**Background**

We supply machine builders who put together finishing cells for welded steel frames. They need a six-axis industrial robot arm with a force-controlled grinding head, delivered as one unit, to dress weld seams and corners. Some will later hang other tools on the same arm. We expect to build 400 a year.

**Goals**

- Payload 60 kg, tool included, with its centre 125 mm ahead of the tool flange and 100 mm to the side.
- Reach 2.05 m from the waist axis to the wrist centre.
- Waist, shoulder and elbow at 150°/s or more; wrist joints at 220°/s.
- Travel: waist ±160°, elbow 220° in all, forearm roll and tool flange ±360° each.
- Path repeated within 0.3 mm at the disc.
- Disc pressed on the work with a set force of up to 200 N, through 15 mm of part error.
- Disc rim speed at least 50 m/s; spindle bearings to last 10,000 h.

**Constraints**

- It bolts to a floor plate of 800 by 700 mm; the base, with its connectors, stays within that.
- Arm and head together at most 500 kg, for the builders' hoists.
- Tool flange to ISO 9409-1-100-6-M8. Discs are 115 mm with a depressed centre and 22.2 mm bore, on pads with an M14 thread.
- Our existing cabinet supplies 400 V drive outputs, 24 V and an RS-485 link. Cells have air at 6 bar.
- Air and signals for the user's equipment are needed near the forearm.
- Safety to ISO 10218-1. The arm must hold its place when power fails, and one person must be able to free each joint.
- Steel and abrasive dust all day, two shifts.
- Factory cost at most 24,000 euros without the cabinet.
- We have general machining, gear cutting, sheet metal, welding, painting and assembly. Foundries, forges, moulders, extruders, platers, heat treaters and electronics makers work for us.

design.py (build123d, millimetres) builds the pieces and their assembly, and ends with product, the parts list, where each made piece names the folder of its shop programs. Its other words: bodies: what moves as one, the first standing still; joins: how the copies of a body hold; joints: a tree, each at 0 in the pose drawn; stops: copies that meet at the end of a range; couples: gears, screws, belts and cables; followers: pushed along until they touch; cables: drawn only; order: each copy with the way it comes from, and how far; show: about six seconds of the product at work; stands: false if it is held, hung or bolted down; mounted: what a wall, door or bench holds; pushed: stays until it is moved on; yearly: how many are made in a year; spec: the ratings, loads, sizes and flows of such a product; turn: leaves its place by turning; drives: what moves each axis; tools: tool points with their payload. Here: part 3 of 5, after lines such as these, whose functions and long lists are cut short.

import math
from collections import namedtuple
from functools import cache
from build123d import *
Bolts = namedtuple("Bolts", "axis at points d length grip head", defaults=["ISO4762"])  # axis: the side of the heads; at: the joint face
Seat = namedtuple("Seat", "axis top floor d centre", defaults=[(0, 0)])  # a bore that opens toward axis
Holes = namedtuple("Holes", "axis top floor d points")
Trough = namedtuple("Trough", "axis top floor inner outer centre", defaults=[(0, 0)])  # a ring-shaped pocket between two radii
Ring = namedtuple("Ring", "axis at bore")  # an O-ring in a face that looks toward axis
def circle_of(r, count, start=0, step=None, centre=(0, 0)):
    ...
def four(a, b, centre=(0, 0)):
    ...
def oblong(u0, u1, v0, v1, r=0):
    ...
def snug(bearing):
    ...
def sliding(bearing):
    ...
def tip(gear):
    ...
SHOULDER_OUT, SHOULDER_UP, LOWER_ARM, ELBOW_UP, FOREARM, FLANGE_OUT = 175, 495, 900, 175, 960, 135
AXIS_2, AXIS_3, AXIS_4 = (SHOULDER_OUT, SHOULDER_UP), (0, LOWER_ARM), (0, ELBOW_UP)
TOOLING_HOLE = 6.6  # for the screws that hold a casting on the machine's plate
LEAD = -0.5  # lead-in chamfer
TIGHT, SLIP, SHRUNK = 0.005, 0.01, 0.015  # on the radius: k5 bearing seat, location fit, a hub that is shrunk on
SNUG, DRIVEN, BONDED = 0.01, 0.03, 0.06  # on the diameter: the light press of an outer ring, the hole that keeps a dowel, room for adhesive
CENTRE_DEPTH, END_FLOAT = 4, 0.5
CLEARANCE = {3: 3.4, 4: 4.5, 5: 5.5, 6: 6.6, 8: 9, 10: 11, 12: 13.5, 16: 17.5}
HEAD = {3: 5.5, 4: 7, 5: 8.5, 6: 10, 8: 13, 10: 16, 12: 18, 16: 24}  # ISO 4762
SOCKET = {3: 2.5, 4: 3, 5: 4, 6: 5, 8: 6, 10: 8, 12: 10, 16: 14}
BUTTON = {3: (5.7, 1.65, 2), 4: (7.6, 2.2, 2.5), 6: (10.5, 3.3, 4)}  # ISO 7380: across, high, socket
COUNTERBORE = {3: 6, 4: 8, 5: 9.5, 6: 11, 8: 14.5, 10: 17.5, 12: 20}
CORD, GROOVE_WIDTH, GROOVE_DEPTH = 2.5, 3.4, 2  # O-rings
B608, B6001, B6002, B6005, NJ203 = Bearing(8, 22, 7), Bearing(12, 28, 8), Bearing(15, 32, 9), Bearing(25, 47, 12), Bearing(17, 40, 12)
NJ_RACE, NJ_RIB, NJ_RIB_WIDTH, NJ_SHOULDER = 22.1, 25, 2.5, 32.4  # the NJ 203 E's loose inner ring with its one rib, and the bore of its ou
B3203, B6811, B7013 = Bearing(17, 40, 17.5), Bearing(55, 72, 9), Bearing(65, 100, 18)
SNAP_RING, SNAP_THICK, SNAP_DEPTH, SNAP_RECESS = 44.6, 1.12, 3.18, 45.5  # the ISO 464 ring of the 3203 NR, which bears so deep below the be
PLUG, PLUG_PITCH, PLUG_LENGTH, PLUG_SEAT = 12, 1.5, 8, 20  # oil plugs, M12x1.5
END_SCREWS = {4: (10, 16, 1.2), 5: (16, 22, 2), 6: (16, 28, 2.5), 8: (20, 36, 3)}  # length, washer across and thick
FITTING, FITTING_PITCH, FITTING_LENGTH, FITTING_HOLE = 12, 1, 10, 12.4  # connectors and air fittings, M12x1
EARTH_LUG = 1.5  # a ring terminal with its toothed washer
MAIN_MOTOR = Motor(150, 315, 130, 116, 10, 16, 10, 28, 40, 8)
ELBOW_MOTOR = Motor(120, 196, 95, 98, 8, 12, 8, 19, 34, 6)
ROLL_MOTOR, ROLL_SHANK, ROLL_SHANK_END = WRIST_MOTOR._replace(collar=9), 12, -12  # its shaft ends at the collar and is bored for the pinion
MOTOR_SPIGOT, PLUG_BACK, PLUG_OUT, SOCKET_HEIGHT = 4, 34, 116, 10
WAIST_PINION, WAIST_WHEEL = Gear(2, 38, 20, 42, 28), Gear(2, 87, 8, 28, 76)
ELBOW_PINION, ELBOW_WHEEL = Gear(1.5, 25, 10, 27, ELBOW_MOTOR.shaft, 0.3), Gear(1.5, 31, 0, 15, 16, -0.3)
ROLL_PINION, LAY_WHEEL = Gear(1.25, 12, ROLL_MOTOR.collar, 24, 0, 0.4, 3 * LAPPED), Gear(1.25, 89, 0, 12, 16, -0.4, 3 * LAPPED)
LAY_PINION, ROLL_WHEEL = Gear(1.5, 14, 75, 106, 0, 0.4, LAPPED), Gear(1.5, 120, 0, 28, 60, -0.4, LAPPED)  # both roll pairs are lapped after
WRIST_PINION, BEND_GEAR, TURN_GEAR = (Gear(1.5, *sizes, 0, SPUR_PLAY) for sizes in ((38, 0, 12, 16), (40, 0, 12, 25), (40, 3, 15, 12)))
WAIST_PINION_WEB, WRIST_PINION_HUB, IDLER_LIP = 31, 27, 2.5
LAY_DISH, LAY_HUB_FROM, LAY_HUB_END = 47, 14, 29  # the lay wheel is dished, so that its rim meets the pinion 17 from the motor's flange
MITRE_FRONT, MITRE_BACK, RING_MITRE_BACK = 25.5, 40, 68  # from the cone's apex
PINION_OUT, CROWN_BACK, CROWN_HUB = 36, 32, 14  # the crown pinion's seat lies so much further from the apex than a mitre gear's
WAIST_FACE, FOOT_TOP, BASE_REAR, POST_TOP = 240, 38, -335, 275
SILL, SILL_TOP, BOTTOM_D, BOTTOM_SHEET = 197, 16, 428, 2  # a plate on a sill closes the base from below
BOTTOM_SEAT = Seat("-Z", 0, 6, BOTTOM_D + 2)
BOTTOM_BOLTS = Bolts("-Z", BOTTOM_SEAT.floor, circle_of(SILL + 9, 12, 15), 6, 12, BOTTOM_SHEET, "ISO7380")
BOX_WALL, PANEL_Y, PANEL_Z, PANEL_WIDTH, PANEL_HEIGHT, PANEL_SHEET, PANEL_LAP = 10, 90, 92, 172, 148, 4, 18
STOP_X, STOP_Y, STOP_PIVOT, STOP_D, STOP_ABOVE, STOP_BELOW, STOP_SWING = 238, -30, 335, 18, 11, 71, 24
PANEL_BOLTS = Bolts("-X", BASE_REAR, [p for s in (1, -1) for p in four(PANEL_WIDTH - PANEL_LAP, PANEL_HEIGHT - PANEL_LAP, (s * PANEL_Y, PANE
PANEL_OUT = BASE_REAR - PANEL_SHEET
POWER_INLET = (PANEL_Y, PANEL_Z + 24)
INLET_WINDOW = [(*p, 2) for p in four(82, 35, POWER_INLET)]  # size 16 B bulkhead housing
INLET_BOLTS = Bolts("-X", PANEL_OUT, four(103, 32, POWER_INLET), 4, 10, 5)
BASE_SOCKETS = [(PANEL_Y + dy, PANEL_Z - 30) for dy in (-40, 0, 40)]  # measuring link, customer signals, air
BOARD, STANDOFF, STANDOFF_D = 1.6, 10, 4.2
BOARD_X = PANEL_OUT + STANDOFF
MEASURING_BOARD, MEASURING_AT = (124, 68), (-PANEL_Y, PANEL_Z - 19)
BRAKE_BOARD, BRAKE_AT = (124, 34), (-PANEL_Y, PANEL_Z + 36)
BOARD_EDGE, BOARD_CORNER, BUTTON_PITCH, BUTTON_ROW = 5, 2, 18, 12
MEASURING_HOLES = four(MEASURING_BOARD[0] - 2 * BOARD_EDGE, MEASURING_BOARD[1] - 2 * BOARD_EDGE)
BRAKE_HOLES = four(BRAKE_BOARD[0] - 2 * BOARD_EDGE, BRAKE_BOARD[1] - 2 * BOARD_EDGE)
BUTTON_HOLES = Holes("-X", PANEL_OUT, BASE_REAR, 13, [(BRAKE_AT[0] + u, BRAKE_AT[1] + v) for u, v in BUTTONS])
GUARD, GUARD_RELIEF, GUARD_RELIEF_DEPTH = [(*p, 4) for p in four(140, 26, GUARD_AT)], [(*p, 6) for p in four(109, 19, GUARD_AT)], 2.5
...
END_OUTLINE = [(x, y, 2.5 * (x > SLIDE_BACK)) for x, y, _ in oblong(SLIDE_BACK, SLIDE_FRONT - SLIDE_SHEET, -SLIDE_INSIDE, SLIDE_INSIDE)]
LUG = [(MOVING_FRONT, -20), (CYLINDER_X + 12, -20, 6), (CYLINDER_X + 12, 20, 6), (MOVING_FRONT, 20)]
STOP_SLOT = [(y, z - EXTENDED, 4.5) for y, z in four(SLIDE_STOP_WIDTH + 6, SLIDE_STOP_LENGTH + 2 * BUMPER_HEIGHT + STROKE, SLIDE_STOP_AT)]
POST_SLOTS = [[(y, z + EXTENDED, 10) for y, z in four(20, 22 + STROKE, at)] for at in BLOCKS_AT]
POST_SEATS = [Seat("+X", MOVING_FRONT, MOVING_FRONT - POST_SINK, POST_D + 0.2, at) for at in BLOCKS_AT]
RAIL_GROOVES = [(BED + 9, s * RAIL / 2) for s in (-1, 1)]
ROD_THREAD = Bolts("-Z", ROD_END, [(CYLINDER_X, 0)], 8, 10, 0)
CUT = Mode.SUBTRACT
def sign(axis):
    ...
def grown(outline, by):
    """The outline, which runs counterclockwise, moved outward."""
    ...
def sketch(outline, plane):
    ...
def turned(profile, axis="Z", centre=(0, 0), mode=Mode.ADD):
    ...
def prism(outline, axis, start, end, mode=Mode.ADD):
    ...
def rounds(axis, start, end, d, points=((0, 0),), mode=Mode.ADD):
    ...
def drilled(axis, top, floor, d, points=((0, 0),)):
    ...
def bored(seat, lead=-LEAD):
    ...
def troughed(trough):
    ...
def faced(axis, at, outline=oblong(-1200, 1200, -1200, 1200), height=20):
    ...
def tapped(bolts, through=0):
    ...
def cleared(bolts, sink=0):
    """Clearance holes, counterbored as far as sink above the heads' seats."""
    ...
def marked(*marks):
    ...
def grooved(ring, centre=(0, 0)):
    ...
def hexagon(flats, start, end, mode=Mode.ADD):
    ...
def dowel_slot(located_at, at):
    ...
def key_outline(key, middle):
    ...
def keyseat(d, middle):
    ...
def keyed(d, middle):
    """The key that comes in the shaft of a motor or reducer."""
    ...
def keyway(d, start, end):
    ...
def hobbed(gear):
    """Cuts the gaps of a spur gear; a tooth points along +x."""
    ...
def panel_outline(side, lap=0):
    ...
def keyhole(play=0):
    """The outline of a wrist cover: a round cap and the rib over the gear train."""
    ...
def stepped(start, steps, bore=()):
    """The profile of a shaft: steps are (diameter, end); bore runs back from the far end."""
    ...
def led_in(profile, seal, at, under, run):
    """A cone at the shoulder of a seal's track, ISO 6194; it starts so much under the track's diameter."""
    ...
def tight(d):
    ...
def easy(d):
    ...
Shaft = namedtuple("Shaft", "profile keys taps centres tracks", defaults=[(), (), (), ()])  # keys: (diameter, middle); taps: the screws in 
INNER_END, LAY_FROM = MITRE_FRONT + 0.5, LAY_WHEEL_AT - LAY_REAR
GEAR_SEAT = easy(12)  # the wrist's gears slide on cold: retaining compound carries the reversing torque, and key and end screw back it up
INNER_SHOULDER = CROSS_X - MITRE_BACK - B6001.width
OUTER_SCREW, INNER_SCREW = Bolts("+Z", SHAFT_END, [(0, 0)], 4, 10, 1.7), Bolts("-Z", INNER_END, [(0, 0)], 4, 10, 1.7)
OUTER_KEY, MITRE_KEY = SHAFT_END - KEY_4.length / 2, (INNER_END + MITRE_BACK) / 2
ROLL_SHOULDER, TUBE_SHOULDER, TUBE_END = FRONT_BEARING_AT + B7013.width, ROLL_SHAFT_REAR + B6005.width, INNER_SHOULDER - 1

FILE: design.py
LAYSHAFT = Shaft(stepped(0, [(tight(12), B6001.width), (15.8, LAY_FROM + LAY_HUB_FROM), (16.04, LAY_FROM + LAY_HUB_END), (18.4, LAY_PINION.start),
                             (2 * tip(LAY_PINION), LAY_PINION.end), (tight(NJ203.bore), LAY_PINION.end + NJ203.width - 1)]), [(LAY_WHEEL.bore, LAY_FROM + (LAY_HUB_FROM + LAY_HUB_END) / 2)], [], [("-Z", 0)])
PINION_SHAFT = Shaft(stepped(ROLL_SHANK_END, [(easy(ROLL_SHANK), ROLL_PINION.start), (2 * tip(ROLL_PINION), ROLL_PINION.end)], [(CLEARANCE[ROLL_PINION_BOLT.d] / 2, z) for z in (ROLL_PINION.end, ROLL_SHANK_END)]),
                     [(ROLL_SHANK, ROLL_SHANK_END + 8)])
ROLL_BORE = [(20, BELL_FLOOR), (20, REAR_SEAL_AT + DRIVE_SEAL.width), (DRIVE_SEAL.outside / 2, REAR_SEAL_AT + DRIVE_SEAL.width), (DRIVE_SEAL.outside / 2, TUBE_SHOULDER + END_FLOAT, LEAD),
             (sliding(B6005) / 2, TUBE_SHOULDER + END_FLOAT), (sliding(B6005) / 2, ROLL_SHAFT_REAR, LEAD)]
ROLL_STEPS = [(59, ROLL_WHEEL_AT), (ROLL_WHEEL.bore + 2 * SHRUNK, ROLL_THREAD_FROM), (65, ROLL_THREAD_END), (tight(65), ROLL_SHOULDER), (ROLL_SEAL.bore, ROLL_FLANGE_AT), (easy(BELL_SEAT.d), BELL_FLOOR)]
ROLL_SHAFT = Shaft(led_in(stepped(ROLL_SHAFT_REAR, ROLL_STEPS, ROLL_BORE), ROLL_SEAL, ROLL_SHOULDER, 5, 6), [(ROLL_WHEEL.bore, (ROLL_WHEEL_AT + ROLL_THREAD_FROM) / 2)])
TUBE_PROFILE = stepped(BEND_GEAR_AT, [(tight(25), TUBE_SHOULDER), (DRIVE_SEAL.bore, TUBE_BEARING_AT), (tight(25), TUBE_END)],
                       [(INNER_SEAL.outside / 2, TUBE_END, LEAD), (INNER_SEAL.outside / 2, TUBE_END - INNER_SEAL.width), (DRIVE_BORE / 2, TUBE_END - INNER_SEAL.width), (DRIVE_BORE / 2, BEND_GEAR_AT, LEAD)])
BEND_TUBE = Shaft(led_in(led_in(TUBE_PROFILE, DRIVE_SEAL, TUBE_SHOULDER, 2.6, 3.5), DRIVE_SEAL, TUBE_BEARING_AT, 2.6, -3.5), [(25, BEND_GEAR_AT + 10), (25, TUBE_END - 12)],
                  tracks=[(DRIVE_TRACK.bore, TUBE_SHOULDER), (DRIVE_TRACK.bore, TUBE_BEARING_AT - TRACK_LENGTH)])
TURN_SHAFT = Shaft(led_in(stepped(LAY_REAR + 1, [(tight(12), PLATE_FRONT + TURN_GEAR.end), (INNER_SEAL.bore, INNER_SHOULDER), (tight(12), CROSS_X - MITRE_BACK - 0.2), (GEAR_SEAT, CROSS_X - INNER_END)]),
                          INNER_SEAL, INNER_SHOULDER, 1.4, -1.5),
                   [(12, PLATE_FRONT + 8), (12, CROSS_X - MITRE_KEY)], [OUTER_SCREW._replace(at=CROSS_X - INNER_END)], tracks=[(INNER_TRACK.bore, INNER_SHOULDER - TRACK_LENGTH)])
CROSS_SHAFT = Shaft(stepped(INNER_END, [(GEAR_SEAT, MITRE_BACK), (22, CROSS_BEARING_AT), (tight(17), CHEEK - 0.2), (GEAR_SEAT, SHAFT_END)]), [(12, MITRE_KEY), (12, OUTER_KEY)], [INNER_SCREW, OUTER_SCREW])
PINION_SCREW = INNER_SCREW._replace(at=INNER_END + PINION_OUT)
BEND_INPUT, BEND_INPUT_END, BEND_INPUT_BORE, BEND_BEARING_AT = 39, 9, 17, CHEEK - B6002.width  # the crown wheel's end screw goes in through this bore
BEND_SHAFT = Shaft(stepped(BEND_INPUT_END, [(easy(BEND_INPUT_BORE), BEND_INPUT), (19, BEND_BEARING_AT), (tight(B6002.bore), CHEEK - 0.2), (GEAR_SEAT, SHAFT_END)]),
                   [(BEND_INPUT_BORE, (BEND_INPUT + BEND_INPUT_END) / 2), (12, OUTER_KEY)], [OUTER_SCREW])
ARBOR_THREAD = Bolts("-Z", ARBOR_SEAT.floor, [(0, 0)], 12, 16, 0)
SPINDLE_SHAFT = Shaft(stepped(SPINDLE_FACE, [(tight(B6005.bore), CLIP_AT), (CLIP_GROOVE, CLIP_AT + CLIP_GROOVE_WIDTH), (tight(B6005.bore), NOSE_SHOULDER),
                                             (29, STATOR_FROM - 8), (23, STATOR_FROM + 8), (20.04, STATOR_TO - 8), (16, TAIL_BEARING_AT), (tight(12), SPINDLE_END)],
                              [(0, SPINDLE_END), (0, ARBOR_SEAT.floor), (ARBOR_SEAT.d / 2, ARBOR_SEAT.floor), (ARBOR_SEAT.d / 2, SPINDLE_FACE, LEAD)]), [], [ARBOR_THREAD], [("+Z", SPINDLE_END)])


def shaft(sizes, gear=None, flange=None):
    with BuildPart() as part:
        turned(sizes.profile)
        for d, start in sizes.tracks:
            turned(oblong(d / 2, d, start, start + TRACK_LENGTH), mode=CUT)
        for d, middle in sizes.keys:
            keyseat(d, middle)
        for bolts in sizes.taps:
            tapped(bolts)
        for side, end in sizes.centres:
            turned([(0, end), (CENTRE_DEPTH * math.tan(math.radians(30)), end), (0, end - sign(side) * CENTRE_DEPTH)], mode=CUT)
        if gear:
            hobbed(gear)
        if flange:
            cleared(flange)
    return part.part


def make_roll_pinion():
    return shaft(PINION_SHAFT, ROLL_PINION)


def make_layshaft():
    return shaft(LAYSHAFT, LAY_PINION)


def make_roll_shaft():
    return shaft(ROLL_SHAFT, flange=ROLL_BOLTS._replace(axis="-Z"))


def make_bend_drive_tube():
    return shaft(BEND_TUBE)


def make_turn_drive_shaft():
    return shaft(TURN_SHAFT)


def make_cross_shaft():
    return shaft(CROSS_SHAFT)


def make_bend_input_shaft():
    return shaft(BEND_SHAFT)


def make_spindle_shaft():
    with BuildPart() as part:
        add(shaft(SPINDLE_SHAFT))
        for axis in ("+X", "-X"):
            faced(axis, sign(axis) * SPINDLE_FLATS / 2, oblong(-B6005.bore, B6005.bore, SPINDLE_FACE, NOSE_BOTTOM - 1))
    return part.part


# ================================================================ other turned pieces
def tube(d, start, end):
    return [(d / 2, end, LEAD), (d / 2, start, LEAD)]


CABLE_TUBE = led_in(stepped(TUBE_BOTTOM, [(TUBE_SEAL.bore, TUBE_SEAL_AT + 2 * TUBE_SEAL.width), (TUBE_OUTSIDE, WAIST_GEAR_ROOF), (TUBE_SEAT.d + 0.08, TUBE_TOP)], tube(TUBE_BORE, TUBE_BOTTOM, TUBE_TOP)),
                    TUBE_SEAL, TUBE_BOTTOM, 4, 6)
IDLER_TOP = CHEEK + IDLER_LIP + B608.width
IDLER_SCREW = OUTER_SCREW._replace(at=IDLER_TOP - 0.5)
PIN_JOURNAL = B608.bore + TIGHT
IDLER_PIN = stepped(CHEEK - PIN_DEPTH + 1, [(easy(PIN_SHANK), CHEEK), (12, CHEEK + IDLER_LIP), (B608.bore + 3 * PIN_THROW, IDLER_SCREW.at)])  # before its journal is ground off centre
TRUNNION_END, TRUNNION_TRACK = TILT_BEARING_AT - 3.5, TILT_SEAL._replace(bore=easy(B6811.bore))  # g6: the bend reducer locates the tilt housing, and this bearing's standing ring slides
# The trunnion is only a light press in the fork, so that its bearing keeps its clearance; the wrist cover laps its flange.
TRUNNION_BORE = [(snug(B3203) / 2, CHEEK), (snug(B3203) / 2, CROSS_BEARING_AT + SNAP_DEPTH, LEAD), (SNAP_RECESS / 2, CROSS_BEARING_AT + SNAP_DEPTH), (SNAP_RECESS / 2, TRUNNION_END, LEAD)]
TRUNNION = led_in(stepped(TRUNNION_END, [(TRUNNION_TRACK.bore, GAP), (tight(TRUNNION_SEAT.d), TRUNNION_RECESS.floor), (TRUNNION_RECESS.d - 0.4, CHEEK)], TRUNNION_BORE), TRUNNION_TRACK, TRUNNION_END, 4, 3.5)
TILT_LID = stepped(TILT_BEARING_AT - 2.5, [(82, LID_SEAT.floor), (LID_SEAT.d + 0.06, LID_SEAT.top)],
                   [(snug(B6811) / 2, LID_SEAT.top, LEAD), (snug(B6811) / 2, TILT_BEARING_AT), (34, TILT_BEARING_AT), (34, TILT_BEARING_AT - 2.5)])
PILOT_SLEEVE = stepped(-PILOT_SEAT.floor, [(PILOT_SEAT.d + 0.04, BEND_BEARING_AT)], tube(24, -PILOT_SEAT.floor, BEND_BEARING_AT))
BEARING_SPACER = stepped(REAR_ROLL_SEAT.floor, [(74, FRONT_BEARING_AT)], tube(B7013.bore + 0.2, REAR_ROLL_SEAT.floor, FRONT_BEARING_AT))
STEADY = stepped(STEADY_AT, [(DRIVE_BORE - STEADY_PLAY, STEADY_AT + STEADY_LENGTH)], [((INNER_SEAL.bore + BONDED) / 2, z) for z in (STEADY_AT + STEADY_LENGTH, STEADY_AT)])
CUP = stepped(CASE_FLOOR, [(easy(CUP_SEAT.d), CUP_GROOVE_AT), (CUP_SEAT.d - 2 * GROOVE_DEPTH, CUP_GROOVE_AT + GROOVE_WIDTH), (easy(CUP_SEAT.d), CASE_FRONT - 1.5),
                           (CUP_SEAT.d - 2, CASE_FRONT), (86, CASE_FRONT + LEVER_THICK)])
CUP_RELIEF = Holes("-Z", LAY_SEAT.floor, LAY_SEAT.floor + 0.7, 32, [LAY_SEAT.centre])
STOP_PIN = stepped(-STOP_BELOW, [(STOP_D, STOP_ABOVE)])
TOOL_FLANGE = stepped(TURN_CASE_END + 1, [(68, FLANGE_BACK), (FLANGE_D, FLANGE_OUT)],
                      [(FLANGE_RECESS / 2, FLANGE_OUT, LEAD), (FLANGE_RECESS / 2, FLANGE_OUT - FLANGE_DEPTH), (12, FLANGE_OUT - FLANGE_DEPTH), (12, TURN_FACE), (TURN_CARRIER / 2, TURN_FACE), (TURN_CARRIER / 2, TURN_CASE_END + 1, LEAD)])
ADAPTER = stepped(FLANGE_OUT - FLANGE_DEPTH + 1, [(easy(FLANGE_RECESS), FLANGE_OUT), (118, SLIDE_BACK - BED_BOLTS.grip), (ADAPTER_RIM, SLIDE_BACK), (easy(BED_SEAT.d), SLIDE_BACK + 5)],
                  tube(32, FLANGE_OUT - FLANGE_DEPTH + 1, SLIDE_BACK + 5))
POST = stepped(MOVING_FRONT - POST_SINK, [(POST_D, CARRIAGE_BACK)], [(CLEARANCE[6] / 2, CARRIAGE_BACK), (CLEARANCE[6] / 2, MOVING_FRONT - POST_SINK)])
SPINDLE_BODY = stepped(BODY_BOTTOM, [(2 * SPINDLE_R, BODY_TOP)], [(STATOR_D / 2, BODY_TOP, LEAD), (STATOR_D / 2, STATOR_FROM), (NOSE_ABUTMENT / 2, STATOR_FROM),
                                                                  (NOSE_ABUTMENT / 2, NOSE_SHOULDER), (NOSE_SPIGOT / 2, NOSE_SHOULDER), (NOSE_SPIGOT / 2, BODY_BOTTOM, LEAD)])
SPINDLE_NOSE = [(SPINDLE_R, NOSE_BOTTOM, -3), (SPINDLE_R, BODY_BOTTOM - NOSE_NIP, LEAD), (easy(NOSE_SPIGOT) / 2, BODY_BOTTOM - NOSE_NIP), (easy(NOSE_SPIGOT) / 2, NOSE_SHOULDER - 1, LEAD),
                (sliding(B6005) / 2, NOSE_SHOULDER - 1, LEAD), (sliding(B6005) / 2, NOSE_BEARING_AT), (NOSE_ABUTMENT / 2, NOSE_BEARING_AT),
                (NOSE_ABUTMENT / 2, NOSE_BEARING_AT - NOSE_RELIEF), (13, NOSE_BEARING_AT - NOSE_RELIEF), (13, NOSE_BOTTOM)]
SPINDLE_TAIL = stepped(TAIL_BEARING_AT - 1, [(easy(STATOR_D), BODY_TOP), (2 * SPINDLE_R, CAP_BOTTOM), (easy(78), CAP_BOLTS.at)],
                       [(RESOLVER_D / 2, CAP_BOLTS.at, LEAD), (RESOLVER_D / 2, RESOLVER_AT), (12, RESOLVER_AT), (12, SPRING_FLOOR), (sliding(B6001) / 2, SPRING_FLOOR), (sliding(B6001) / 2, TAIL_BEARING_AT - 1, LEAD)])
SPINDLE_CAP = [(SPINDLE_R, CAP_BOTTOM, LEAD), (SPINDLE_R, CAP_TOP, -1.5), (0, CAP_TOP), (0, CAP_TOP - CAP_ROOF), (39, CAP_TOP - CAP_ROOF), (39, CAP_BOTTOM, LEAD)]
NOSE_AIR, BODY_AIR = Holes("-Z", NOSE_BOTTOM, BODY_BOTTOM, AIR_HOLE, AIR_WAYS), Holes("-Z", BODY_BOTTOM, BODY_TOP, AIR_BORE, AIR_WAYS)
ARBOR_END, ARBOR_HUB, ARBOR_COLLAR, ARBOR_FLATS, ARBOR_SHANK, ARBOR_BLEND = NUT_SEAT - NUT_FLANGE, PAD_TOP + 10, SPINDLE_FACE - 4, 19, 12, 2.5
ARBOR_STEPS = [(PAD_THREAD, PAD_TOP - 3.5), (11, PAD_TOP), (22, ARBOR_HUB), (ARBOR_SHANK, ARBOR_COLLAR), (24, SPINDLE_FACE),
               (ARBOR_SEAT.d - SLIP, ARBOR_SEAT.floor - 1), (9.4, ARBOR_SEAT.floor + 2), (ARBOR_THREAD.d, ARBOR_SEAT.floor + ARBOR_THREAD.length)]
ARBOR = [(*p, ARBOR_BLEND) if p[0] == ARBOR_SHANK / 2 and p[1] <= ARBOR_COLLAR else p for p in stepped(ARBOR_END, ARBOR_STEPS)]

def round_piece(profile, axis="Z", through=(), threads=(), holes=()):
    """through: (screws, depth of their counterbores); threads: the screws that go into it."""
    with BuildPart() as part:
        turned(profile, axis)
        for bolts, sink in through:
            cleared(bolts, sink)
        for bolts in threads:
            tapped(bolts)
        for table in holes:
            drilled(*table)
    return part.part


def make_cable_tube():
    return round_piece(CABLE_TUBE)


def make_idler_pin():
    with BuildPart() as part:
        turned(IDLER_PIN)
        troughed(Trough("+Z", IDLER_SCREW.at, CHEEK + IDLER_LIP, PIN_JOURNAL / 2, PIN_SHANK, (PIN_THROW, 0)))
        tapped(IDLER_SCREW)
    return part.part


def make_trunnion():
    return round_piece(TRUNNION, holes=[TRUNNION_WAYS])


def make_tilt_lid():
    return round_piece(TILT_LID, "Y", holes=[BEND_ZERO[1]])


def make_pilot_sleeve():
    return round_piece(PILOT_SLEEVE)


def make_bearing_spacer():
    return round_piece(BEARING_SPACER)


def make_steady_bush():
    return round_piece(STEADY)


def make_eccentric_cup():
    with BuildPart() as part:
        turned(CUP)
        with BuildSketch(Plane.XY.offset(CASE_FRONT)) as round_lever:
            Circle(CUP_SEAT.d)
            add(sketch(LEVER, Plane.XY), mode=CUT)
            SlotArc(Edge.make_three_point_arc(*LEVER_ARC), LEVER_SLOT)
        extrude(round_lever.sketch, LEVER_THICK, dir=(0, 0, 1), mode=CUT)
        bored(LAY_SEAT)
        drilled(*CUP_RELIEF)
    return part.part


def make_carriage_post():
    return round_piece(POST)


def make_spindle_nose():
    return round_piece(SPINDLE_NOSE, through=[(NOSE_BOLTS, 10)], holes=[NOSE_AIR])


def make_stop_pin():
    with BuildPart() as part:
        turned(STOP_PIN)
        drilled("X", -STOP_D, STOP_D, PIVOT_HOLE)
    return part.part


def make_arbor():
    with BuildPart() as part:
        turned(ARBOR)
        for axis in ("+X", "-X"):
            faced(axis, sign(axis) * ARBOR_FLATS / 2, oblong(-ARBOR_FLATS, ARBOR_FLATS, PAD_TOP, ARBOR_HUB))
    return part.part


def make_tool_flange():
    with BuildPart() as part:
        turned(TOOL_FLANGE, "X")
        cleared(FLANGE_BOLTS, 10)
        tapped(ADAPTER_BOLTS, FLANGE_OUT - FLANGE_BACK)
        drilled("X", FLANGE_OUT, FLANGE_BACK, DOWEL - DRIVEN, FLANGE_DOWEL)
        marked(TURN_ZERO[1])
    return part.part


def make_tool_adapter():
    with BuildPart() as part:
        turned(ADAPTER, "X")
        cleared(ADAPTER_BOLTS, 40)
        cleared(BED_BOLTS)
        drilled("X", SLIDE_BACK, SLIDE_BACK - DOWEL_DEPTH, DOWEL - DRIVEN, BED_DOWEL)
        prism(dowel_slot((0, 0), *FLANGE_DOWEL), "X", FLANGE_OUT, FLANGE_OUT + DOWEL_DEPTH, CUT)
    return part.part


def make_spindle_body():
    return round_piece(SPINDLE_BODY, threads=[NOSE_BOLTS, TAIL_BOLTS, SPINDLE_EARTH_BOLT, SADDLE_BOLTS._replace(at=-SPINDLE_R)], holes=[BODY_AIR])


def make_spindle_tail():
    with BuildPart() as part:
        turned(SPINDLE_TAIL)
        cleared(TAIL_BOLTS, 10)
        tapped(CAP_BOLTS)
        cleared(SPINDLE_EARTH_BOLT)
        drilled("Z", CAP_BOLTS.at, BODY_TOP, AIR_HOLE, AIR_WAYS)
        drilled("Z", CAP_BOLTS.at, TAIL_BEARING_AT - 1, 6, LEAD_HOLE)
    return part.part


def make_spindle_cap():
    with BuildPart() as part:
        turned(SPINDLE_CAP)
        cleared(CAP_BOLTS, 10)
        drilled("Z", CAP_TOP, CAP_TOP - CAP_ROOF, FITTING, CAP_SOCKETS)
    return part.part


# ================================================================ milled pieces
def make_motor_plate():
    with BuildPart() as part:
        prism(MOTOR_PLATE, "X", LEDGE, PLATE_FRONT)
        for seat in WRIST_MOTOR_SEATS + PLATE_SEATS:
            bored(seat)
        drilled(*PLATE_RELIEFS)
        troughed(LAY_TROUGH)
        prism(TROUGH_MOUTH, "X", LAY_TROUGH.floor, PLATE_FRONT, CUT)
        tapped(WRIST_MOTOR_BOLTS)
        cleared(PLATE_BOLTS, 12)
        cleared(RIM_BOLTS)
        drilled("X", LEDGE, PLATE_FRONT, DOWEL, PLATE_DOWELS[:1])
        prism(dowel_slot(*PLATE_DOWELS), "X", LEDGE, PLATE_FRONT, CUT)
    return part.part


def make_wrist_cover():
    with BuildPart() as part:
        prism(keyhole(), "Z", CHEEK, CAP_END)
        fillet(part.faces().sort_by(Axis.Z)[-1].edges(), COVER_EDGE)
        turned(oblong(CAP_STEP, -FORK_ROOT, RIB_FACE, CAP_END), mode=CUT)
        for at, r in COVER_POCKETS:
            drilled("Z", CHEEK, CHEEK + COVER_DEPTH, 2 * r, [at])
        cleared(COVER_BOLTS[0]._replace(axis="+Z"), 5)
    return part.part


def make_connector_bracket():
    with BuildPart() as part:
        prism(BRACKET, "Y", BRACKET_Y, BRACKET_Y + BRACKET_THICK)
        drilled("Y", BRACKET_Y, BRACKET_Y + BRACKET_THICK, CUSTOMER_THREAD, [CUSTOMER_AT])
        cleared(BRACKET_BOLTS)
    return part.part


def make_harness_bracket():
    with BuildPart() as part:
        prism(ANCHOR, "Y", ANCHOR_SEAT.top, ANCHOR_SEAT.floor)
        bored(ANCHOR_SEAT)
        tapped(ANCHOR_BOLTS)
        drilled(*ANCHOR_PINS)
    return part.part


def make_button_guard():
    with BuildPart() as part:
        prism(GUARD, "X", GUARD_WELLS.top, PANEL_OUT)
        prism(GUARD_RELIEF, "X", PANEL_OUT - GUARD_RELIEF_DEPTH, PANEL_OUT, CUT)
        for at in GUARD_WELLS.points:
            bored(Seat(*GUARD_WELLS[:4], at))
        cleared(GUARD_BOLTS)
    return part.part


def make_slide_bed():
    with BuildPart() as part:
        prism(BED_PLATE, "X", SLIDE_BACK, BED)
        bored(BED_SEAT)
        cleared(SLIDE_STOP_BOLTS, 10)
        for bolts in (BED_BOLTS, RAIL_BOLTS, VALVE_BOLTS, SENSOR_BOLTS):
            tapped(bolts, BED - SLIDE_BACK)
        for bolts in END_BOLTS:
            tapped(bolts)
        prism(dowel_slot(BED_SEAT.centre, *BED_DOWEL), "X", SLIDE_BACK, SLIDE_BACK + DOWEL_DEPTH, CUT)
        drilled(*PURGE_PORT)
    return part.part


def make_slide_stop():
    with BuildPart() as part:
        prism(SLIDE_STOP, "X", BED, MOVING_FRONT)
        for bolts in (SLIDE_STOP_BOLTS, *BUMPER_STUDS):
            tapped(bolts)
    return part.part


def end_plate(bolts):
    low, high = sorted((bolts.at, bolts.at + sign(bolts.axis) * END_PLATE))
    prism(END_OUTLINE, "Z", low, high)
    cleared(bolts, END_PLATE)
    for side in SHELL_BOLTS:
        tapped(side._replace(points=[p for p in SHELL_POINTS if low < p[1] < high]))


def make_slide_top():
    with BuildPart() as part:
        end_plate(END_BOLTS[0])
        cleared(CYLINDER_BOLTS, END_PLATE)
    return part.part


def make_slide_bottom():
    with BuildPart() as part:
        end_plate(END_BOLTS[1])
    return part.part


def make_moving_plate():
    with BuildPart() as part:
        prism(MOVING_PLATE, "X", MOVING_BACK, MOVING_FRONT)
        prism(STOP_SLOT, "X", MOVING_BACK, MOVING_FRONT, CUT)
        for seat in POST_SEATS:
            bored(seat)
        tapped(CARRIAGE_BOLTS, CARRIAGE_BOLTS.at - MOVING_BACK)
        cleared(BLOCK_BOLTS, 10)
        cleared(LUG_BOLTS, 10)
    return part.part


def make_rod_lug():
    with BuildPart() as part:
        prism(LUG, "Z", LUG_BOTTOM, LUG_TOP)
        drilled("Z", LUG_BOTTOM, LUG_TOP, 8, [(CYLINDER_X, 0)])
        tapped(LUG_BOLTS)
    return part.part


def make_carriage():
    with BuildPart() as part:
        prism(CARRIAGE, "X", WIPER_SEAT, CARRIAGE_FRONT)
        prism(grown(CARRIAGE, -WIPER), "X", CARRIAGE_BACK, WIPER_SEAT)
        cleared(CARRIAGE_BOLTS, 10)
        cleared(BRACKET_FOOT_BOLTS, 10)
    return part.part


def make_spindle_bracket():
    with BuildPart() as part:
        prism(SADDLE, "Z", SADDLE_FROM, SADDLE_TO)
        cleared(SADDLE_BOLTS._replace(at=SADDLE_BOLTS.at + 1, grip=SADDLE_BOLTS.grip + 1), 10)
        tapped(BRACKET_FOOT_BOLTS)
    return part.part


# ================================================================ sheet, boards and mouldings
def panel(side):
    prism(panel_outline(side), "X", PANEL_OUT, BASE_REAR)
    cleared(PANEL_BOLTS)


def make_connector_plate():
    with BuildPart() as part:
        panel(1)
        prism(INLET_WINDOW, "X", PANEL_OUT, BASE_REAR, CUT)
        drilled("X", PANEL_OUT, BASE_REAR, FITTING_HOLE, BASE_SOCKETS)
        tapped(INLET_BOLTS, PANEL_SHEET)
        tapped(BATTERY_BOLTS, PANEL_SHEET)
        cleared(ANCHOR_BOLTS)
        drilled("X", PANEL_OUT, BASE_REAR, ANCHOR_PIN_HOLE, ANCHOR_PINS.points)
    return part.part


def make_base_cover():
    with BuildPart() as part:
        panel(-1)
        drilled("X", PANEL_OUT, BASE_REAR, STANDOFF_D, BOARD_BOLTS.points)
        drilled(*BUTTON_HOLES)
        tapped(GUARD_BOLTS, PANEL_SHEET)
        tapped(BACKUP_BOLTS, PANEL_SHEET)
        drilled("X", PANEL_OUT, BASE_REAR, BACKUP_PLUG_D + 1, [BACKUP_PLUG])
    return part.part


def make_bottom_plate():
    with BuildPart() as part:
        rounds("Z", BOTTOM_SEAT.floor - BOTTOM_SHEET, BOTTOM_SEAT.floor, BOTTOM_D)
        cleared(BOTTOM_BOLTS)
    return part.part


def make_bearing_retainer():
    return round_piece(oblong(RETAINER.bore / 2, RETAINER.outside / 2, RETAINER_AT, RETAINER_AT + RETAINER.width), "X", [(RETAINER_BOLTS, 0)])


def arm_cover(bolts, well, centre):
    rounds("Y", ARM_OUTER, ARM_OUTER - ARM_SHEET, 2 * (well + WELL_LAP), [centre])
    cleared(bolts)


def make_lower_hub_cover():
    with BuildPart() as part:
        arm_cover(LOWER_COVER_BOLTS, LOWER_WELL, (0, 0))
        drilled("Y", ARM_OUTER, ARM_OUTER - ARM_SHEET, GROMMET_HOLE, [GROMMET_AT])
        faced("-X", COVER_SPLIT / 2, height=2 * LOWER_WELL)
    return part.part


def make_upper_hub_cover():
    with BuildPart() as part:
        arm_cover(UPPER_COVER_BOLTS, UPPER_WELL, AXIS_3)
    return part.part


def make_slide_enclosure():
    with BuildPart() as part:
        prism([(SLIDE_BACK, -SLIDE_HALF), (SLIDE_FRONT, -SLIDE_HALF, 2 * SLIDE_SHEET), (SLIDE_FRONT, SLIDE_HALF, 2 * SLIDE_SHEET), (SLIDE_BACK, SLIDE_HALF)], "Z", SLIDE_BOTTOM, SLIDE_TOP)
        prism([(x, y, SLIDE_SHEET * (x > SLIDE_BACK)) for x, y, _ in END_OUTLINE], "Z", SLIDE_BOTTOM, SLIDE_TOP, CUT)
        for slot in POST_SLOTS:
            prism(slot, "X", SLIDE_FRONT - SLIDE_SHEET, SLIDE_FRONT, CUT)
        for bolts in SHELL_BOLTS:
            cleared(bolts)
        drilled("Y", SLIDE_INSIDE, SLIDE_HALF, FITTING_HOLE, SLIDE_SOCKETS)
    return part.part


def board(size, holes):
    with BuildPart() as part:
        prism([(*p, BOARD_CORNER) for p in four(*size)], "Z", 0, BOARD)
        drilled("Z", 0, BOARD, 3.2, holes)
    return part.part


def make_measuring_board():
    return board(MEASURING_BOARD, MEASURING_HOLES)


def make_brake_board():
    return board(BRAKE_BOARD, BRAKE_HOLES)


DAMPER_SEAT = DAMPER_SLEEVE.width - SLEEVE_LIP
DAMPER = [(DAMPER_D / 2, 0), (DAMPER_D / 2 - 0.6, DAMPER_HEIGHT, 3), (SLEEVE_FLANGE / 2 + 0.9, DAMPER_HEIGHT, 1), (SLEEVE_FLANGE / 2 + 0.6, DAMPER_SEAT, 0.6),
          (DAMPER_SLEEVE.outside / 2 + 0.3, DAMPER_SEAT), (DAMPER_SLEEVE.outside / 2, 0)]


def make_damper():
    return round_piece(DAMPER)


def make_tube_gland():
    """The lines are drawn through it before their plugs are crimped on."""
    r = (TUBE_BORE + GLAND_GRIP) / 2
    with BuildPart() as part:
        turned([(0, -GLAND_SUNK), (r, -GLAND_SUNK, -1), (r + 0.2, 0), (r + 2.5, 0), (r + 2.2, GLAND_PROUD, 2), (0, GLAND_PROUD)])
        for d, at in LINES.values():
            drilled("Z", -GLAND_SUNK, GLAND_PROUD, d - GLAND_GRIP, [at])
    return part.part

# ================================================================ bought parts
@cache
def make_screw(head, d, length):
    with BuildPart() as part:
        if head == "ISO7380":
            across_head, high, socket = BUTTON[d]
            crown = [(across_head / 2, 0), (across_head / 2, 0.4 * high), (0.28 * across_head, high)]
        else:
            high, socket, crown = d, SOCKET[d], [(HEAD[d] / 2, 0), (HEAD[d] / 2, d, -0.08 * d)]
        turned([(0, -length), (d / 2, -length, -0.4), (d / 2, 0), *crown, (0, high)])
        hexagon(socket, 0.45 * high, high, CUT)
    return part.part


@cache
def make_end_screw(d):
    """A socket screw with a captive washer; the washer bears on z = 0."""
    length, washer, thick = END_SCREWS[d]
    high = 0.55 * d + thick
    with BuildPart() as part:
        turned([(0, thick - length), (d / 2, thick - length, -0.4), (d / 2, 0), (washer / 2, 0), (washer / 2, thick), (HEAD[d] / 2, thick), (HEAD[d] / 2, high, -0.4), (0, high)])
        hexagon(0.62 * d, thick, high, CUT)
    return part.part


def make_shoulder_screw():
    with BuildPart() as part:
        turned(stepped(-STOP_BOLT.length, [(STOP_BOLT.d, -STOP_BOLT.grip), (easy(PIVOT_SEAT.d), 0), (18, 9)]))
        hexagon(6, 4, 9, CUT)
    return part.part


def make_oil_plug():
    with BuildPart() as part:
        turned(stepped(-PLUG_LENGTH, [(PLUG, 0), (17, 3)]))
        hexagon(6, -3, 3, CUT)
    return part.part


def make_hex_plug():
    with BuildPart() as part:
        turned(stepped(-PLUG_LENGTH, [(PLUG, 2)]))
        hexagon(7, 2, 8)
    return part.part


def make_drain_valve():
    with BuildPart() as part:
        turned(stepped(-PLUG_LENGTH, [(PLUG, 8), (14, 12), (18, 28)], [(0, 28), (0, 4), (3.5, 4), (3.5, -PLUG_LENGTH)]))
        hexagon(19, 0, 8)
        drilled("Z", 0, 4, 7)
    return part.part


def make_taper_plug():
    """It seals in its thread, where the face round the hole stays as cast."""
    with BuildPart() as part:
        turned(stepped(-PLUG_LENGTH, [(PLUG, 0)]))
        hexagon(6, -4, 0, CUT)
    return part.part


@cache
def make_dowel(d, length):
    return round_piece([(0, 0), (d / 2, 0, -0.1 * d), (d / 2, length, -0.1 * d), (0, length)])


@cache
def make_key(key):
    with BuildPart() as part:
        prism(key_outline(key, 0) if key.form == "A" else four(key.width, key.length), "X", 0, key.height)
    return part.part


@cache
def make_o_ring(bore):
    with BuildPart() as part:
        Torus((bore + CORD) / 2, CORD / 2)
    return part.part


def race(bearing):
    return bearing.bore / 2 + 0.16 * (bearing.outside - bearing.bore)


def raceway(bearing, play=0):
    """The groove in which the balls hold the two rings together."""
    r, w = race(bearing) + play, bearing.width
    return [(r, 0.25 * w), (r - 0.06 * w, 0.5 * w), (r, 0.75 * w)]


@cache
def make_inner_ring(bearing):
    if bearing == NJ203:
        return round_piece(stepped(0, [(NJ_RACE, bearing.width - NJ_RIB_WIDTH), (NJ_RIB, bearing.width)], tube(bearing.bore, 0, bearing.width)))
    return round_piece([(bearing.bore / 2, 0, LEAD), (race(bearing), 0), *raceway(bearing), (race(bearing), bearing.width), (bearing.bore / 2, bearing.width, LEAD)])


@cache
def make_outer_ring(bearing):
    """With its balls or rollers and cage; the 3203 has a snap ring near z = 0."""
    if bearing == NJ203:
        r, rollers, end = NJ_SHOULDER / 2, NJ_RACE / 2 + 0.02, bearing.width - NJ_RIB_WIDTH - 0.05
        return round_piece(stepped(0, [(bearing.outside, bearing.width)], [(r, bearing.width), (r, end), (rollers, end, LEAD), (rollers, NJ_RIB_WIDTH, LEAD), (r, NJ_RIB_WIDTH), (r, 0)]))
    r, w, seal, lip = bearing.outside / 2, bearing.width, bearing.outside / 2 - 0.13 * (bearing.outside - bearing.bore), race(bearing) + 0.05
    snap = oblong(r, SNAP_RING / 2, SNAP_DEPTH - SNAP_THICK, SNAP_DEPTH) if bearing == B3203 else []
    return round_piece([(lip, 0.5), (seal, 0.5), (seal, 0), (r, 0, LEAD), *snap, (r, w, LEAD), (seal, w), (seal, w - 0.5), (lip, w - 0.5), *raceway(bearing, 0.05)[::-1]])


def make_locknut():
    with BuildPart() as part:
        turned([(32.5, 0), (42.5, 0), (42.5, 12, -4), (32.5, 12)])
        with Locations((0, 0, 6)), PolarLocations(42.5, 4):
            Box(6, 7, 12, mode=CUT)
    return part.part


def make_lip_seal(seal):
    """The lip looks toward the oil at z = 0."""
    r, lip, w = seal.outside / 2, seal.bore / 2, seal.width
    t = min(2, w / 4)
    return round_piece([(r - t, 0), (r, 0, -t / 4), (r, w), (lip + t / 2, w), (lip, 1.5 * t), (lip + 1.25 * t, t), (lip + 1.25 * t, w - t), (r - t, w - t)])


def motor_ring(motor):
    return Ring("+Z", 0, motor.pilot + 5)


def rotor_profile(motor, gap):
    r, journal = 0.24 * motor.side + gap, motor.shaft / 2 + 3 + gap
    return [(0, 12 - motor.length - gap), (journal, 12 - motor.length - gap), (journal, -0.62 * motor.length - gap), (r, -0.62 * motor.length - gap), (r, gap - 2 * motor.flange), (journal, gap - 2 * motor.flange), (journal, motor.collar)]


@cache
def make_motor(motor):
    """Housing with stator, bearings, 24 V brake and resolver; the flange is at z = 0 and the shaft points up."""
    half, notch = motor.side / 2, motor.pitch / 2 - HEAD[motor.screw] / 2 - 1
    corner = [(half, notch, 0.03 * motor.side), (notch, notch, 0.03 * motor.side), (notch, half, 0.03 * motor.side)]
    section = [((complex(u, v) * 1j**k).real, (complex(u, v) * 1j**k).imag, r) for k in range(4) for u, v, r in corner]
    with BuildPart() as part:
        prism(oblong(-half, half, -half, half, 0.1 * motor.side), "Z", -motor.flange, 0)
        prism(section, "Z", 9 - motor.length, -motor.flange)
        prism(grown(section, -1), "Z", 7 - motor.length, 9 - motor.length)
        prism(section, "Z", -motor.length, 7 - motor.length)
        chamfer(part.faces().sort_by(Axis.Z)[0].edges(), 1.5)
        turned([(0, 0), (easy(motor.pilot) / 2, 0), (easy(motor.pilot) / 2, MOTOR_SPIGOT, LEAD), (0, MOTOR_SPIGOT)])
        if motor == MAIN_MOTOR:
            prism(oblong(-44, 44, 2 - motor.length, 92 - motor.length, 6), "X", half, half + 10)  # terminal box
            for at in four(2 * half - 22, 2 * notch - 20):  # the end cover's screws
                drilled("Z", -motor.length, 4 - motor.length, COUNTERBORE[6], [at])
                turned([(0, 4 - motor.length), (HEAD[5] / 2, 4 - motor.length), (HEAD[5] / 2, -1 - motor.length, LEAD), (0, -1 - motor.length)], centre=at)
                prism(circle_of(SOCKET[5] / math.sqrt(3), 6, centre=at), "Z", -1 - motor.length, 2 - motor.length, CUT)
        else:
            prism(oblong(-16, 16, -9, 9, 3), "Z", -motor.length - SOCKET_HEIGHT, -motor.length)  # socket for both leads
        turned([*rotor_profile(motor, 0.2), (0, motor.collar)], mode=CUT)
        drilled("Z", -motor.flange, 0, CLEARANCE[motor.screw], four(motor.pitch, motor.pitch))
        grooved(motor_ring(motor))
    return part.part


def shaft_thread(motor):
    return ROLL_PINION_BOLT if motor == ROLL_MOTOR else Bolts("+Z", motor.end, [(0, 0)], motor.tap, 2.4 * motor.tap, 0)


@cache
def make_rotor(motor):
    seat = (tight if motor == ELBOW_MOTOR else easy)(motor.shaft) / 2
    with BuildPart() as part:
        turned([*rotor_profile(motor, 0), (seat, motor.collar), (seat, motor.end, LEAD), (0, motor.end)])
        keyed(motor.shaft, (motor.collar + motor.end) / 2)
        tapped(shaft_thread(motor))
    return part.part


def make_roll_rotor():
    with BuildPart() as part:
        turned([*rotor_profile(ROLL_MOTOR, 0), (0, ROLL_MOTOR.collar)])
        bored(Seat("+Z", ROLL_MOTOR.collar, ROLL_PINION_BOLT.at, ROLL_SHANK))
        keyway(ROLL_SHANK, ROLL_SHANK_END, ROLL_MOTOR.collar)
        tapped(ROLL_PINION_BOLT)
    return part.part


def make_motor_plug():
    start = MAIN_MOTOR.side / 2 + 10
    with BuildPart() as part:
        turned([(0, start), (28, start), (28, start + 12, 4), (17, start + 12), (16, PLUG_OUT, 2), (0, PLUG_OUT)], "X", (0, PLUG_BACK - MAIN_MOTOR.length))
    return part.part


def make_waist_reducer_case():
    with BuildPart() as part:
        r = easy(WAIST_SEAT.d) / 2
        turned([(118.3, WAIST_BOTTOM), (r, WAIST_BOTTOM, LEAD), (r, WAIST_FACE), (WAIST_FLANGE, WAIST_FACE), (WAIST_FLANGE, 266, -1), (129, 266), (127, FRAME_UNDER - 3, -2), (118.3, FRAME_UNDER - 3)])
        cleared(WAIST_CASE_BOLTS, 11)
        grooved(WAIST_CASE_RING)
    return part.part


def make_waist_reducer_carrier():
    with BuildPart() as part:
        turned(stepped(WAIST_BOTTOM, [(easy(WAIST_CARRIER_SEAT.d), FRAME_FACE)], tube(88.4, WAIST_BOTTOM, FRAME_FACE)))
        cleared(WAIST_CARRIER_BOLTS, 20)
        grooved(WAIST_CARRIER_RING)
        drilled(*WAIST_DRAIN)
        drilled("Z", WAIST_BOTTOM, FRAME_FACE, 10, WAIST_DRAIN.points)  # oil way, past the discs to the gears' room
    return part.part


def make_waist_reducer_input():
    top = WAIST_WHEEL_AT + WAIST_WHEEL.end
    with BuildPart() as part:
        turned(stepped(TUBE_SEAL_AT, [(88, WAIST_WHEEL_AT), (WAIST_WHEEL.bore + 0.06, top)], tube(TUBE_OUTSIDE + 2, TUBE_SEAL_AT, top)))
        bored(Seat("-Z", TUBE_SEAL_AT, TUBE_SEAL_AT + TUBE_SEAL.width, TUBE_SEAL.outside))
        keyed(WAIST_WHEEL.bore, (WAIST_WHEEL_AT + top) / 2)
    return part.part


def make_shoulder_reducer_case():
    r, flange = easy(SHOULDER_SEAT.d) / 2, SHOULDER_FACE - SHOULDER_CASE_BOLTS.grip
    with BuildPart() as part:
        turned([(100.3, -136), (122, -136, -2), (122, flange), (147.5, flange), (147.5, SHOULDER_FACE, LEAD), (r, SHOULDER_FACE), (r, -78, LEAD), (114, -78), (114, -40, -2), (100.3, -40)], "Y", AXIS_2)
        cleared(SHOULDER_CASE_BOLTS)
        grooved(SHOULDER_CASE_RING, AXIS_2)
    return part.part


def make_shoulder_reducer_carrier():
    with BuildPart() as part:
        turned(stepped(ARM_FACE, [(easy(LOWER_HUB_SEAT.d), -30)], tube(48.4, ARM_FACE, -30)), "Y")
        tapped(SHOULDER_CARRIER_BOLTS)
        grooved(SHOULDER_CARRIER_RING)
    return part.part


def make_shoulder_reducer_input():
    with BuildPart() as part:
        turned(stepped(MAIN_MOTOR.collar, [(48, SHOULDER_INPUT_END)], [(0, SHOULDER_INPUT_END), (0, MAIN_MOTOR.end + 2), (MAIN_MOTOR.shaft / 2, MAIN_MOTOR.end + 2), (MAIN_MOTOR.shaft / 2, MAIN_MOTOR.collar, LEAD)]))
        keyway(MAIN_MOTOR.shaft, MAIN_MOTOR.collar, MAIN_MOTOR.end)
        cleared(SHOULDER_INPUT_BOLT, 10)
    return part.part


def make_elbow_reducer_case():
    r = easy(ELBOW_SEAT.d) / 2
    with BuildPart() as part:
        turned([(80.3, -135), (110.5, -135, -1), (110.5, ELBOW_FACE), (r, ELBOW_FACE), (r, ELBOW_BACK, LEAD), (11.1, ELBOW_BACK), (11.1, ELBOW_BACK - 4), (80.3, ELBOW_BACK - 4)], "Y")
        cleared(ELBOW_CASE_BOLTS, 10)
        grooved(ELBOW_CASE_RING)
    return part.part


def make_elbow_reducer_carrier():
    with BuildPart() as part:
        turned(stepped(ARM_FACE, [(easy(UPPER_HUB_SEAT.d), ELBOW_BACK - 4.2)], [(15.2, ELBOW_BACK - 4.2), (15.2, ARM_FACE + 9.8), (ANVIL_WAY / 2, ARM_FACE + 9.8), (ANVIL_WAY / 2, ARM_FACE, LEAD)]), "Y", AXIS_3)
        tapped(ELBOW_CARRIER_BOLTS)
        grooved(ELBOW_CARRIER_RING, AXIS_3)
    return part.part


def make_elbow_reducer_input():
    with BuildPart() as part:
        turned(stepped(ARM_FACE + 10, [(30, ELBOW_BACK - 4.2), (22, ELBOW_WHEEL_AT), (ELBOW_WHEEL.bore + 0.02, ELBOW_WHEEL_AT + ELBOW_WHEEL.end)]))
        keyed(ELBOW_WHEEL.bore, ELBOW_WHEEL_AT + ELBOW_WHEEL.end / 2)
    return part.part


def make_bend_reducer_case():
    start, steps = 3 - GAP, [(BEND_BODY, BEND_SEAT.top - BEND_CASE_BOLTS.grip), (BEND_FLANGE, BEND_SEAT.top), (easy(BEND_BODY), BEND_END)]
    bore = [(14.2, BEND_END), (14.2, BEND_END - 4), (BEND_CARRIER / 2 + 0.2, BEND_END - 4), (BEND_CARRIER / 2 + 0.2, start)]
    return round_piece(stepped(start, steps, bore), "Y", [(BEND_CASE_BOLTS, 0)])


def make_bend_reducer_carrier():
    bore = [(14.2, BEND_END - 4.2), (14.2, PILOT_SEAT.floor), (PILOT_SEAT.d / 2 + 0.03, PILOT_SEAT.floor), (PILOT_SEAT.d / 2 + 0.03, -GAP, LEAD)]
    with BuildPart() as part:
        turned(stepped(-GAP, [(BEND_CARRIER, BEND_END - 4.2)], bore), "Y")
        tapped(BEND_CARRIER_BOLTS)
        grooved(BEND_CARRIER_RING)
    return part.part


def make_bend_reducer_input():
    with BuildPart() as part:
        turned(stepped(-BEND_END, [(28, BEND_INPUT)], tube(BEND_INPUT_BORE, -BEND_END, BEND_INPUT)))
        keyway(BEND_INPUT_BORE, 0, BEND_INPUT)
    return part.part


def make_turn_reducer_case():
    start, recess = TILT_FACE - 10, MITRE_BACK + PINION_OUT
    bore = [(TURN_CARRIER / 2 + 0.2, TURN_CASE_END), (TURN_CARRIER / 2 + 0.2, TILT_FACE + 6), (9.2, TILT_FACE + 6), (9.2, recess), (14, recess), (14, start)]
    with BuildPart() as part:
        turned(stepped(start, [(easy(NOSE_SEAT.d), TILT_FACE), (2 * TILT_NOSE, TURN_CASE_END)], bore), "X")
        cleared(TURN_CASE_BOLTS, 10)
        grooved(TURN_CASE_RING)
    return part.part


def make_turn_reducer_carrier():
    return round_piece(stepped(TILT_FACE + 6.2, [(easy(TURN_CARRIER), TURN_FACE)], [(0, TURN_FACE), (0, TURN_CASE_END), (9.2, TURN_CASE_END), (9.2, TILT_FACE + 6.2)]), "X", threads=[FLANGE_BOLTS])


def make_turn_reducer_input():
    with BuildPart() as part:
        turned(stepped(PINION_SCREW.at, [(GEAR_SEAT, MITRE_BACK + PINION_OUT), (18, TURN_CASE_END - 0.2)]))
        keyed(12, MITRE_KEY + PINION_OUT)
        tapped(PINION_SCREW)
    return part.part


def make_socket():
    """An M12 panel socket; its flange bears on z = 0."""
    with BuildPart() as part:
        turned(stepped(-FITTING_LENGTH, [(FITTING, 4), (15, 14), (12, 20)], [(4.5, 20), (4.5, 12), (0, 12), (0, -FITTING_LENGTH)]))
        hexagon(17, 0, 4)
    return part.part


def make_air_fitting():
    with BuildPart() as part:
        hexagon(17, 0, 6)
        turned(stepped(-FITTING_LENGTH, [(FITTING, 6), (14, 19), (10, 21), (13, 23)]))
        drilled("Z", -FITTING_LENGTH, 23, 6)
    return part.part


def make_purge_elbow():
    """Its branch points along +x."""
    with BuildPart() as part:
        hexagon(17, 0, 6)
        turned(stepped(-FITTING_LENGTH, [(FITTING, 6), (15, 36)]))
        turned(stepped(0, [(13, 22), (10, 24), (13, 26)]), "X", (0, 27))
        drilled("Z", -FITTING_LENGTH, 31, 7)
        drilled("X", 0, 26, 6, [(0, 27)])
    return part.part


def make_panel_nut():
    with BuildPart() as part:
        hexagon(18, 0, 6)
        drilled("Z", 0, 6, FITTING)
    return part.part


@cache
def make_earth_lug(d):
    """A ring terminal with a toothed washer; its barrel points along +x."""
    with BuildPart() as part:
        rounds("Z", 0, EARTH_LUG, 2 * d)
        prism(oblong(0, 2.5 * d, -d / 3, d / 3), "Z", 0, EARTH_LUG)
        rounds("X", 1.4 * d, 2.5 * d, d, [(0, d / 2 + 0.2)])
        drilled("Z", 0, EARTH_LUG, CLEARANCE[d])
    return part.part


def make_standoff():
    return round_piece(oblong(1.5, STANDOFF_D / 2, 0, STANDOFF))


def make_grommet():
    r = GROMMET_HOLE / 2
    with BuildPart() as part:
        turned([(0, -2), (r + 3, -2, 1), (r + 3, 0), (r, 0), (r, ARM_SHEET), (r + 3, ARM_SHEET), (r + 3, ARM_SHEET + 2, 1), (0, ARM_SHEET + 2)])
        with Locations((0, 0, ARM_SHEET / 2)):
            Cylinder(HARNESS_BUSH.bore / 2, GROMMET_HOLE, rotation=(GROMMET_SLANT, 0, 0), mode=CUT)
        prism(oblong(0, r + 4, -0.1, 0.1), "Z", -2, ARM_SHEET + 2, CUT)
    return part.part


def make_button_boot():
    """It snaps into the panel, whose outer face is z = 0; the pip under its diaphragm works the switch."""
    r = BUTTON_HOLES.d / 2 + 0.25
    return round_piece([(0, -0.3), (2, -0.3), (2, 1), (r - 1.2, 1), (r - 1.2, -PANEL_SHEET - 1.2), (r + 0.9, -PANEL_SHEET - 1.2, LEAD), (r + 0.9, -PANEL_SHEET), (r, -PANEL_SHEET),
                        (r, 0), (r + 1.6, 0), (r + 1.6, 1.6, 1), (0, 1.6)])


def make_bung():
    return round_piece(stepped(-7, [(TOOLING_HOLE + 1.2, 0)]))


def make_damper_sleeve():
    bore, outside, length = DAMPER_SLEEVE
    return round_piece(stepped(0, [(outside, DAMPER_SEAT), (SLEEVE_FLANGE, length)], [(bore / 2, length), (bore / 2, 0)]))


@cache
def make_bush(sizes):
    """A rubber sleeve, slit to go round the cables and a little over its hole; the collar bears on z = 0."""
    r, bore = sizes.outside / 2 + 0.2, sizes.bore / 2
    with BuildPart() as part:
        turned([(bore, -sizes.width, 0.8), (r, -sizes.width, LEAD), (r, 0), (r + 2, 0), (r + 2, 3, 1), (bore, 3, 2)])
        prism(oblong(0, r + 3, -0.2, 0.2), "Z", -sizes.width, 3, CUT)
    return part.part


def flanged_box(bolts, centre, flange, body, height):
    """A bought unit that stands on a flange as thick as its screws' grip."""
    s = sign(bolts.axis)
    prism([(*p, 3) for p in four(*flange, centre)], bolts.axis, bolts.at, bolts.at + s * bolts.grip)
    prism([(*p, 2) for p in four(*body, centre)], bolts.axis, bolts.at, bolts.at + s * height)
    cleared(bolts)


def make_power_inlet():
    with BuildPart() as part:
        flanged_box(INLET_BOLTS, POWER_INLET, (113, 43), (93, 42), 29)
        prism(four(78, 34, POWER_INLET), "X", PANEL_OUT, BASE_REAR + 10)
        prism(four(84, 35, POWER_INLET), "X", PANEL_OUT - 29, PANEL_OUT - 14, CUT)
    return part.part


def make_battery():
    with BuildPart() as part:
        flanged_box(BATTERY_BOLTS, BATTERY_AT, (94, 18), (62, 18), 36)
    return part.part


def make_backup_battery():
    with BuildPart() as part:
        flanged_box(BACKUP_BOLTS, BACKUP_AT, (148, 66), (124, 66), 28)
        rounds("X", PANEL_OUT, BOARD_X, BACKUP_PLUG_D, [BACKUP_PLUG])
    return part.part


def make_junction_block():
    with BuildPart() as part:
        prism([(*p, 3) for p in four(*JUNCTION_SIZE, JUNCTION_AT)], "Y", JUNCTION_BOLTS.at, JUNCTION_FACE)
        tapped(JUNCTION_BOLTS)
    return part.part


def make_valve():
    with BuildPart() as part:
        flanged_box(VALVE_BOLTS, VALVE_AT, (42, 54), (22, 34), 48)
    return part.part


def make_position_sensor():
    with BuildPart() as part:
        flanged_box(SENSOR_BOLTS, SENSOR_AT, (18, 66), (18, 44), 26)
    return part.part


def make_customer_outlet():
    with BuildPart() as part:
        prism(grown(OUTLET_PAD, -4), "Y", OUTLET_FACE, OUTLET_FACE - OUTLET_BOLTS.grip)
        prism(oblong(76, OUTLET_AT[0], 202, 232, 8), "Y", OUTLET_FACE, OUTLET_FACE - 26)
        turned([(0, OUTLET_FACE), (20, OUTLET_FACE), (20, OUTLET_END + 22), (24, OUTLET_END + 22), (24, OUTLET_END + 8, 2), (20, OUTLET_END + 8), (20, OUTLET_END, 2), (0, OUTLET_END)], "Y", OUTLET_AT)
        cleared(OUTLET_BOLTS)
    return part.part


def make_customer_connector():
    with BuildPart() as part:
        turned(stepped(-BRACKET_THICK - 8, [(CUSTOMER_THREAD, 0), (38, 28), (30, 32), (26, 46)], [(10, 46), (10, 36), (0, 36), (0, -BRACKET_THICK - 8)]))
        hexagon(41, 0, 6)
    return part.part


def make_rail():
    with BuildPart() as part:
        prism(oblong(BED, BED + RAIL, -RAIL / 2, RAIL / 2), "Z", RAIL_FROM, RAIL_FROM + RAIL_LENGTH)
        drilled("Z", RAIL_FROM, RAIL_FROM + RAIL_LENGTH, 4, RAIL_GROOVES)
        cleared(RAIL_BOLTS._replace(points=[(0, RAIL_FROM + z) for z in RAIL_HOLES]), 10)
    return part.part


def make_rail_block():
    with BuildPart() as part:
        prism(oblong(BED + 4.3, MOVING_BACK, -17, 17), "Z", -30.5, 30.5)
        prism(oblong(BED, BED + RAIL + 0.1, -RAIL / 2 - 0.05, RAIL / 2 + 0.05), "Z", -30.5, 30.5, CUT)
        rounds("Z", -30.5, 30.5, 3.9, RAIL_GROOVES)
        tapped(BLOCK_THREADS)
    return part.part


def make_cylinder():
    top = SLIDE_TOP - END_PLATE
    with BuildPart() as part:
        prism([(*p, 6) for p in four(CYLINDER_SIDE, CYLINDER_SIDE, (CYLINDER_X, 0))], "Z", CYLINDER_BOTTOM, top)
        drilled("Z", CYLINDER_BOTTOM + 16, top - 16, 32, [(CYLINDER_X, 0)])
        drilled("Z", CYLINDER_BOTTOM, top - 16, 12.1, [(CYLINDER_X, 0)])
        tapped(CYLINDER_BOLTS)
    return part.part


def make_piston():
    middle = (CYLINDER_BOTTOM + SLIDE_TOP - END_PLATE) / 2 - EXTENDED
    with BuildPart() as part:
        turned(stepped(ROD_END, [(12, middle - 6.5), (31.9, middle + 6.5)]), centre=(CYLINDER_X, 0))
        tapped(ROD_THREAD)
    return part.part


def make_floating_joint():
    with BuildPart() as part:
        turned(stepped(LUG_TOP - 10, [(8, LUG_TOP), (22, ROD_END - 10), (10, ROD_END), (8, ROD_END + ROD_THREAD.length)]))
        hexagon(13, ROD_END - 5, ROD_END)
    return part.part


def make_slide_bumper():
    stud = BUMPER_STUDS[0]
    return round_piece([(0, -stud.length), (stud.d / 2, -stud.length, -0.4), (stud.d / 2, 0), (BUMPER_D / 2, 0), (BUMPER_D / 2, BUMPER_HEIGHT, 1), (0, BUMPER_HEIGHT)])


def make_wiper():
    """At its free thickness."""
    with BuildPart() as part:
        prism(CARRIAGE, "X", WIPER_SEAT - WIPER, WIPER_SEAT)
        prism(grown(CARRIAGE, -WIPER), "X", WIPER_SEAT - WIPER, WIPER_SEAT, CUT)
    return part.part


def make_disc_spring():
    """At its free height, with its inner rim at z = 0."""
    return round_piece([(SPRING.bore / 2, 0), (SPRING.outside / 2, SPRING_FREE - SPRING.width), (SPRING.outside / 2, SPRING_FREE), (SPRING.bore / 2, SPRING.width)])
